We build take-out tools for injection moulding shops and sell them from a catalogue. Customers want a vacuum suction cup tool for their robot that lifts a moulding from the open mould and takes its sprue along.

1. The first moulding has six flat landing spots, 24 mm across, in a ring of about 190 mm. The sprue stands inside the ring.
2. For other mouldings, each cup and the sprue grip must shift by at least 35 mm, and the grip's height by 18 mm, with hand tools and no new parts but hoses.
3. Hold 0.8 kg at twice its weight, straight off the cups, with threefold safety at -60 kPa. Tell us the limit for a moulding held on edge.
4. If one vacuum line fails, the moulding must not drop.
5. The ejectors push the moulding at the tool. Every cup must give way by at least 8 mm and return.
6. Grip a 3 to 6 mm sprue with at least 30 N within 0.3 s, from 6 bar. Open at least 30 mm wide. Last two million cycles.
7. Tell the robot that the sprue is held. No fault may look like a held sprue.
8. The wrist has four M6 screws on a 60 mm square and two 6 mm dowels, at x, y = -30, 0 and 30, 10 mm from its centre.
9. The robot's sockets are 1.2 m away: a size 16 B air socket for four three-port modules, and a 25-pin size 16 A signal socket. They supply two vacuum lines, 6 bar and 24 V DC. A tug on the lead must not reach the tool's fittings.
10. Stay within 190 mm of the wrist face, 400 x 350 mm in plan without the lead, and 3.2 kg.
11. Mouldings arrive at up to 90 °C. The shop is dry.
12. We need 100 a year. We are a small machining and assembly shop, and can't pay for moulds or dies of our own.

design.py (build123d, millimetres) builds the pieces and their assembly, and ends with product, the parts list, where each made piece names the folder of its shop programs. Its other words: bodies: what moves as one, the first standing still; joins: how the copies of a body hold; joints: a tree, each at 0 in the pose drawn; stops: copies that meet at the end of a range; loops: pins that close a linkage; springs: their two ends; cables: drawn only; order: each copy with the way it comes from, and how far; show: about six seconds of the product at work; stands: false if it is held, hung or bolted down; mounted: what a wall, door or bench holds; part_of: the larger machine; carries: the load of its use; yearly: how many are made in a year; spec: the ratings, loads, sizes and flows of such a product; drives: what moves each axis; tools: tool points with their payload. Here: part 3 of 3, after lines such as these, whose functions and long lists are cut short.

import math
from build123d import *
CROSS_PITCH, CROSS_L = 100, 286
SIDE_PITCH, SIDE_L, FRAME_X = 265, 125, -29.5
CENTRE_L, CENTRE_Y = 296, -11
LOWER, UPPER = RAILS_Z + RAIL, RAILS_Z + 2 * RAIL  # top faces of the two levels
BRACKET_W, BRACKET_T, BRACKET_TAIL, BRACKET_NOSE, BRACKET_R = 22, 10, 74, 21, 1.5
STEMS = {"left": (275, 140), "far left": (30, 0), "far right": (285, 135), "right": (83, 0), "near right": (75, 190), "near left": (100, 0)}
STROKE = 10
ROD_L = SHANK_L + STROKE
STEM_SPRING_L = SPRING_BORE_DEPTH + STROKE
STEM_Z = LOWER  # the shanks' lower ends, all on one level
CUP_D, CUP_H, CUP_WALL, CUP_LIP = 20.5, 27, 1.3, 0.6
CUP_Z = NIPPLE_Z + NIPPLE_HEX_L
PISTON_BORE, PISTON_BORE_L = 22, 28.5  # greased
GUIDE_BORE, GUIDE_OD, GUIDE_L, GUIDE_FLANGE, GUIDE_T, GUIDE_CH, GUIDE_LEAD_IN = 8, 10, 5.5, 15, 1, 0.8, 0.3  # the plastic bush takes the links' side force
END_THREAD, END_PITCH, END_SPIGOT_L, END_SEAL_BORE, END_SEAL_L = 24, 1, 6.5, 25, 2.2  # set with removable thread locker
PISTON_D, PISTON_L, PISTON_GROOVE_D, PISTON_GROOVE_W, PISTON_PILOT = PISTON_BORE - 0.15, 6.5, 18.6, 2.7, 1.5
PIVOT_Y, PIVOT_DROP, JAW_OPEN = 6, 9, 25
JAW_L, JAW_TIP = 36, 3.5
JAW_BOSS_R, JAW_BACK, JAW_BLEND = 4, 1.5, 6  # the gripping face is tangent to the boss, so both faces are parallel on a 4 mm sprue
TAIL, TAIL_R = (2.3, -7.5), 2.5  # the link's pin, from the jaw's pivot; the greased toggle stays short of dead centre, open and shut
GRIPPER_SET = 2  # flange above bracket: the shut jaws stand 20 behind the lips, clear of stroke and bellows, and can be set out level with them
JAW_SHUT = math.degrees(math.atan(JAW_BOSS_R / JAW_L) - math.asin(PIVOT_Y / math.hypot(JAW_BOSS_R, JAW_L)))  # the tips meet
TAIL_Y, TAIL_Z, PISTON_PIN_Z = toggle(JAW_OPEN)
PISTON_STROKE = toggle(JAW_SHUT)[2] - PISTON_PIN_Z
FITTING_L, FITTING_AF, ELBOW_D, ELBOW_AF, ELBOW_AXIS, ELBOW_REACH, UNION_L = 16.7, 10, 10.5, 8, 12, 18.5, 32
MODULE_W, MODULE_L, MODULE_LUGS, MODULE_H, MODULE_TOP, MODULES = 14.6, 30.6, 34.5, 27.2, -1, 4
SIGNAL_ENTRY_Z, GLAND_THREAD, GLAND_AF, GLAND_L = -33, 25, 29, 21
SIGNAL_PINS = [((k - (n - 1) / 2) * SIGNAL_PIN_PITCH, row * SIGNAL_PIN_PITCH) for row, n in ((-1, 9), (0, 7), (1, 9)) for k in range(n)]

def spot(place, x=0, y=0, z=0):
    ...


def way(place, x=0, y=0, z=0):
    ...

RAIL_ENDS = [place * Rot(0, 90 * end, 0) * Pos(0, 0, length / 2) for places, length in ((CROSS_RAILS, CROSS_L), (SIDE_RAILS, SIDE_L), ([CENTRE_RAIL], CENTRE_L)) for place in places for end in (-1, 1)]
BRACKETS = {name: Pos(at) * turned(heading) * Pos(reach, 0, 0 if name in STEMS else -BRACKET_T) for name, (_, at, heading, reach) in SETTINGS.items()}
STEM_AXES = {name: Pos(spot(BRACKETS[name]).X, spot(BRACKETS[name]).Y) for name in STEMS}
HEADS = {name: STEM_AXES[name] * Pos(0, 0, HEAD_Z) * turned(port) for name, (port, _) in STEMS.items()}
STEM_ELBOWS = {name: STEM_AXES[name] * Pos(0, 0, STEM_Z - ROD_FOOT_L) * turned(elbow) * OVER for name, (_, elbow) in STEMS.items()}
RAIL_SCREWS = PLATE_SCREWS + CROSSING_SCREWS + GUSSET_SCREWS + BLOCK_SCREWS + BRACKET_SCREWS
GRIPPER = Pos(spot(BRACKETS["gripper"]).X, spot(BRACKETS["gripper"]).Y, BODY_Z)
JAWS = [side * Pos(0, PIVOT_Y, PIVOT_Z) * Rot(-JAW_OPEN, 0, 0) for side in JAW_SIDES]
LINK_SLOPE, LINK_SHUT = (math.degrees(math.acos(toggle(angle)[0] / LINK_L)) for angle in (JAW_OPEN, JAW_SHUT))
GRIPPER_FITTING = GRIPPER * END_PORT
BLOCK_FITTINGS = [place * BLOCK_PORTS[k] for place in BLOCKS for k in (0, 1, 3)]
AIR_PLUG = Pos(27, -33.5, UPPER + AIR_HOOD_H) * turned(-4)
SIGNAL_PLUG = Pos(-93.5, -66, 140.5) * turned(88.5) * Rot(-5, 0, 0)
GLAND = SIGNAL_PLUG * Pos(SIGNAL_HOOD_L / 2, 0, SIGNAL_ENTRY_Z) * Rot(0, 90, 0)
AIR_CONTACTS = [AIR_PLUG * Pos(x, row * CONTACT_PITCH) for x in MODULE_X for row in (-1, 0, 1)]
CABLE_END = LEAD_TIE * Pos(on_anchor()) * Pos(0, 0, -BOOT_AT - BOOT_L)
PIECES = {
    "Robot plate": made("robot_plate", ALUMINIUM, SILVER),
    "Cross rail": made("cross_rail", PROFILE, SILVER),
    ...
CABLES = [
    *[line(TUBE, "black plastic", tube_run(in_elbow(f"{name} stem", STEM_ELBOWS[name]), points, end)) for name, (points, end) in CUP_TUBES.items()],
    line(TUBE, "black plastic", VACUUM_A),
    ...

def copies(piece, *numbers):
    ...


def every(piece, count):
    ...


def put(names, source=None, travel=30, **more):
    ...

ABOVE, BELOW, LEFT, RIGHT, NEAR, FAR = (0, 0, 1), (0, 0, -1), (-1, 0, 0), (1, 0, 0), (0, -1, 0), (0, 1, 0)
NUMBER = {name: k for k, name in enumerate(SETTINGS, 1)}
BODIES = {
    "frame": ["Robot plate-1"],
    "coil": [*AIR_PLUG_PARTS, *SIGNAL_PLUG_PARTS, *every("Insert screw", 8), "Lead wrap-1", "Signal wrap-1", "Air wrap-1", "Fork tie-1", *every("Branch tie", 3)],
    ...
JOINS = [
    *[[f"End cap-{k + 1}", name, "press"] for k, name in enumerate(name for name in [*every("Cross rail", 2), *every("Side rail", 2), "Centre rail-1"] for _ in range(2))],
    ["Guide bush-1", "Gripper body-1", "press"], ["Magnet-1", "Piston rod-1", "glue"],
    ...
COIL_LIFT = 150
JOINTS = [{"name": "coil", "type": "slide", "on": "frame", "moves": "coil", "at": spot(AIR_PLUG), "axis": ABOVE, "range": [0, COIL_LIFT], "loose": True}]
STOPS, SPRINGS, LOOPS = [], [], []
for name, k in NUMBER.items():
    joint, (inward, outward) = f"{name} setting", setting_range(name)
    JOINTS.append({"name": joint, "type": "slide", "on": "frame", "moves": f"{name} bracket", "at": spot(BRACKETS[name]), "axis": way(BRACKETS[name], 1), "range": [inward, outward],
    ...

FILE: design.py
for name, axis in STEM_AXES.items():
    k, bracket_body, stem_body = NUMBER[name], f"{name} bracket", f"{name} stem"
    bushes = copies("Bush", 2 * k - 1, 2 * k)
    BODIES[bracket_body] = [f"Bracket-{k}", f"Clamp screw-{k}", f"Stem shank-{k}", f"Stem spring-{k}", *bushes]
    BODIES[stem_body] = [f"{piece}-{k}" for piece in ("Stem rod", "Stem head", "Port plug", "Sealing washer", "Cup nipple", "Cup", "Elbow")]
    JOINS += [[f"Stem shank-{k}", f"Bracket-{k}", "clamp"], *[[name, f"Stem shank-{k}", "press"] for name in bushes]]
    JOINS.append([f"Stem rod-{k}", f"Stem head-{k}", "glue"])  # anaerobic sealant locks the thread and keeps the vacuum in
    JOINTS.append({"name": stem_body, "type": "slide", "on": bracket_body, "moves": stem_body, "at": spot(axis, z=STEM_Z), "axis": BELOW, "range": [0, STROKE]})
    STOPS += [{"joint": stem_body, "at": at, "between": [f"{piece}-{k}", f"Stem shank-{k}"]} for at, piece in ((0, "Stem rod"), (STROKE, "Stem head"))]
    SPRINGS.append({"copy": f"Stem spring-{k}", "from": [bracket_body, spot(axis, z=STEM_Z + ROD_L - STEM_SPRING_L)], "to": [stem_body, spot(axis, z=STEM_Z + ROD_L)]})

GRIPPER_RISE = LOWER - BRACKET_T - spot(GRIPPER_FITTING).Z - FITTING_AF / 2
JOINTS.append({"name": "gripper height", "type": "slide", "on": "gripper bracket", "moves": "gripper", "at": spot(BRACKETS["gripper"]), "axis": ABOVE, "range": [-GRIPPER_SET, GRIPPER_RISE],
               "holds_by": ["Gripper shank-1", "Bracket-7"], "after": {"coil": COIL_LIFT}})
STOPS += [{"joint": "gripper height", "at": at, "between": [piece, "Bracket-7"]} for at, piece in ((-GRIPPER_SET, "Gripper shank-1"), (GRIPPER_RISE, "Throttle fitting-1"))]
JOINTS.append({"name": "piston", "type": "slide", "on": "gripper", "moves": "piston", "at": spot(GRIPPER, z=END_SPIGOT_L), "axis": ABOVE, "range": [0, PISTON_STROKE]})
STOPS += [{"joint": "piston", "at": 0, "between": ["Piston-1", "Gripper shank-1"]}, {"joint": "piston", "at": PISTON_STROKE, "between": ["Jaw-1", "Jaw-2"]}]
SPRINGS.append({"copy": "Return spring-1", "from": ["piston", spot(GRIPPER, z=END_SPIGOT_L + PISTON_L)], "to": ["gripper", spot(GRIPPER, z=PISTON_BORE_L - GUIDE_T)]})
for k, (side, place) in enumerate(zip(("far", "near"), JAWS), 1):
    BODIES[f"{side} jaw"], BODIES[f"{side} link"] = [f"Jaw-{k}"], [f"Toggle link-{k}", f"Tail pin-{k}"]
    JOINS += [[f"Pivot pin-{k}", "Gripper body-1", "press"], [f"Tail pin-{k}", f"Toggle link-{k}", "press"]]
    JOINTS += [{"name": f"{side} jaw", "type": "hinge", "on": "gripper", "moves": f"{side} jaw", "at": spot(place), "axis": way(place, 1), "range": [0, JAW_OPEN - JAW_SHUT]},
               {"name": f"{side} link", "type": "hinge", "on": "piston", "moves": f"{side} link", "at": spot(GRIPPER, z=PISTON_PIN_Z), "axis": way(place, 1), "range": [LINK_SHUT - LINK_SLOPE, 0]}]
    LOOPS.append({"between": [f"{side} link", f"{side} jaw"], "at": spot(place, 0, *TAIL), "axis": way(place, 1)})


def loaded(rail_name, source, length):
    """A rail, and its nuts pushed in from one end, the farthest first."""
    nuts = sorted((spot(face).dot(Vector(source)), k) for k, (name, face, _) in enumerate(RAIL_SCREWS, 1) if name == rail_name)
    return [put(rail_name), *[put(f"Slot nut-{k}", source, length) for _, k in nuts]]


def distributor_steps(k):
    fittings = [put(f"Straight fitting-{n}", way(BLOCK_FITTINGS[n - 1], z=1), 10) for n in range(3 * k - 2, 3 * k + 1)]
    return [{"group": f"distributor {k}", "steps": [put(f"Distributor-{k}"), *fittings]}, put(f"@distributor {k}", FAR),
            put(copies("Distributor screw", 2 * k - 1, 2 * k), FAR), put(f"Elbow-{len(STEMS) + k}", FAR, 10)]


def stem_steps(name):
    k = NUMBER[name]
    return [{"group": f"{name} stem", "steps": [
        put(f"Stem shank-{k}"), put(f"Bush-{2 * k - 1}", BELOW), put(f"Bush-{2 * k}", ABOVE, 40), put(f"Bracket-{k}", BELOW, 45), put(f"Clamp screw-{k}", way(BRACKETS[name], y=1)),
        put(f"Stem rod-{k}", BELOW, 75), put(f"Stem spring-{k}", ABOVE, 45), put(f"Stem head-{k}", ABOVE), put(f"Port plug-{k}", way(HEADS[name], 1), 10),
        put(f"Sealing washer-{k}", ABOVE, 10), put([f"Cup nipple-{k}", f"Cup-{k}"], ABOVE, 10)]},
        put(f"@{name} stem", ABOVE, 130), put(copies("Bracket washer", 2 * k - 1, 2 * k), ABOVE), put(copies("Bracket screw", 2 * k - 1, 2 * k), ABOVE), put(f"Elbow-{k}", BELOW, 8)]


ORDER = [
    put("Robot plate-1"),
    {"group": "near rail", "steps": [*loaded("Cross rail-1", LEFT, CROSS_L), put(every("Hammer nut", 2), LEFT), *distributor_steps(1), *distributor_steps(2)]},
    {"group": "far rail", "steps": loaded("Cross rail-2", LEFT, CROSS_L)},
    put("@near rail", ABOVE), put("@far rail", ABOVE), put(every("Plate screw", 4), BELOW, 35), put("Cable holder-1", LEFT, 60),
    {"group": "piston", "steps": [put("Piston-1"), put("Piston seal-1", BELOW, 10)]},
    {"group": "gripper shank", "steps": [put("Gripper shank-1"), put("Shank seal-1", ABOVE, 10)]},
    *[{"group": f"jaw {k}", "steps": [put(f"Jaw-{k}"), put(f"Toggle link-{k}", way(place, z=-1), 10), put(f"Tail pin-{k}", way(place, 1), 15)]} for k, place in enumerate(JAWS, 1)],
    {"group": "linkage", "steps": [put("Piston rod-1"), put("Magnet-1", ABOVE, 15), put("@jaw 1", FAR), put("@jaw 2", NEAR), put("Piston pin-1", RIGHT, 15)]},
    {"group": "gripper", "steps": [
        put("Gripper body-1"), put("Guide bush-1", BELOW, 35), put("@linkage", ABOVE, 55), put(every("Pivot pin", 2), RIGHT),
        put("Return spring-1", BELOW), put("@piston", BELOW), put("Piston washer-1", BELOW), put("Piston screw-1", BELOW), put("@gripper shank", BELOW, 15),
        put("Jaw switch-1", NEAR), put("Switch screw-1", NEAR), put("Bracket-7", BELOW, 50), put("Clamp screw-7", NEAR), put("Throttle fitting-1", LEFT, 10)]},
    {"group": "centre rail", "steps": [*loaded("Centre rail-1", FAR, CENTRE_L), put("@gripper", BELOW, 100), put(copies("Bracket washer", 13, 14), BELOW), put(copies("Bracket screw", 13, 14), BELOW)]},
    put("@centre rail", ABOVE, 60), put(every("Gusset", 2), ABOVE), put(copies("Gusset screw", 1, 2), ABOVE), put(copies("Gusset screw", 3, 4), RIGHT),
    *[step for k in (1, 2) for step in ({"group": f"side rail {k}", "steps": loaded(f"Side rail-{k}", FAR, SIDE_L)}, put(f"@side rail {k}", ABOVE))],
    put(every("Crossing screw", 4), BELOW), put("Lead anchor-1", BELOW), put(every("Anchor screw", 2), BELOW),
    *[put(f"End cap-{k}", way(place, z=1), 10) for k, place in enumerate(RAIL_ENDS, 1)],
    *[step for name in STEMS for step in stem_steps(name)],
    put(["Switch socket-1", "Switch plug-1"], NEAR), put("Socket tie-1", in_place="tied"), put("Union-1", LEFT), put("Tube tie-1", in_place="tied"),
    {"group": "modules", "steps": [
        put("Wide frame half-1"), *[put(name, way(AIR_PLUG, y=-1), 40) for name in every("Air module", MODULES)], put("Narrow frame half-1", way(AIR_PLUG, y=-1)),
        put(every("Frame clip", 2), ABOVE), put(every("Air contact", len(AIR_CONTACTS)), BELOW, 40)]},
    {"group": "air plug", "steps": [put("Air hood-1"), put("@modules", ABOVE, 40), put(copies("Insert screw", 1, 2, 3, 4), ABOVE), put("Entry grommet-1", way(AIR_PLUG, -1), 10)]},
    {"group": "insert", "steps": [put("Signal insert-1"), put(every("Signal pin", len(SIGNAL_PINS)), way(SIGNAL_PLUG, z=-1))]},
    {"group": "gland", "steps": [put("Gland-1"), put("Gland seal-1", way(GLAND, z=-1), 12)]},
    {"group": "signal plug", "steps": [
        put("Signal hood-1"), put("@gland", way(GLAND, z=1), 8), put("@insert", way(SIGNAL_PLUG, z=1)), put(copies("Insert screw", 5, 6, 7, 8), way(SIGNAL_PLUG, z=1)), put("Hood seal-1", way(SIGNAL_PLUG, z=1))]},
    put("@air plug", ABOVE, 110),
    *[put(name, in_place="wound") for name in ("Air wrap-1", "Signal wrap-1", "Lead wrap-1")],
    put("Cable boot-1", way(CABLE_END, z=-1), 10), *[put(name, in_place="tied") for name in ["Lead tie-1", "Fork tie-1", *every("Branch tie", 3)]],
    {"put": ["@signal plug"], "path": [way(GLAND, z=-1) * GLAND_L, (0, 0, 110)]},
]


def stems_at(depth):
    return {f"{name} stem": depth for name in STEMS}

product = {
    "name": "Six-cup vacuum take-out tool with sprue gripper",
    "yearly": 100,
    "part_of": "take-out robot of an injection moulding machine",
    "stands": False,
    "mounted": ["Robot plate-1"],
    "pieces": PIECES,
    "bodies": BODIES,
    "joins": JOINS,
    "joints": JOINTS,
    "stops": STOPS,
    "loops": LOOPS,
    "springs": SPRINGS,
    "cables": CABLES,
    "order": ORDER,
    # 6 bar on the 22 mm piston give 228 N, and 196 N or more after spring and seal; after friction, the middle teeth grip a 3 mm sprue with 80 N and a 6 mm one with 56 N, and the tip teeth a 6 mm one with 40 N
    "drives": [{"joint": "piston", "by": ["Gripper body-1", "Piston-1"], "rated": 196, "peak": 228, "speed": 45}],
    "carries": [{"on": every("Cup", len(STEMS)), "newtons": 16, "way": ABOVE}],  # a 0.8 kg moulding at twice its weight
    "tools": [*[{"on": f"Cup-{NUMBER[name]}", "at": spot(axis, z=CUP_Z + CUP_H), "payload_kg": 0.135} for name, axis in STEM_AXES.items()],
              {"on": "Jaw-1", "at": spot(JAWS[0], 0, -JAW_BOSS_R, JAW_L - 5), "payload_kg": 0.1}],
    # The ejectors push the moulding onto the cups, the jaws take the sprue, the tool withdraws, drops the sprue and sets the moulding down
    "show": [{"move": stems_at(STROKE), "seconds": 1.2}, {"move": {"piston": PISTON_STROKE}, "seconds": 0.7}, {"move": stems_at(0), "seconds": 1.2},
             {"move": {"piston": 0}, "seconds": 0.7}, {"move": stems_at(0.6 * STROKE), "seconds": 1}, {"move": stems_at(0), "seconds": 1}],
    "spec": {
        "grams": 3170,  # an estimate, summed by groups, with the lead and its plugs
        "volts": 24,
        "mates": [["Robot plate-1", "holes 60"]],
        "flows": [{"of": "air", "bar": 0.6, "in": spot(axis, z=CUP_Z + CUP_H - 3), "out": spot(STEM_ELBOWS[name], ELBOW_REACH - 2, 0, ELBOW_AXIS), "bore": 2} for name, axis in STEM_AXES.items()],
        "work": [{"drive": "piston", "by": "fluid", "out": "far jaw", "travel": JAW_OPEN - JAW_SHUT, "newtons": 30 * JAW_L, "rated": 228}],
        "loads": [{"in": "Gripper body-1", "bar": 6}],
    },
}
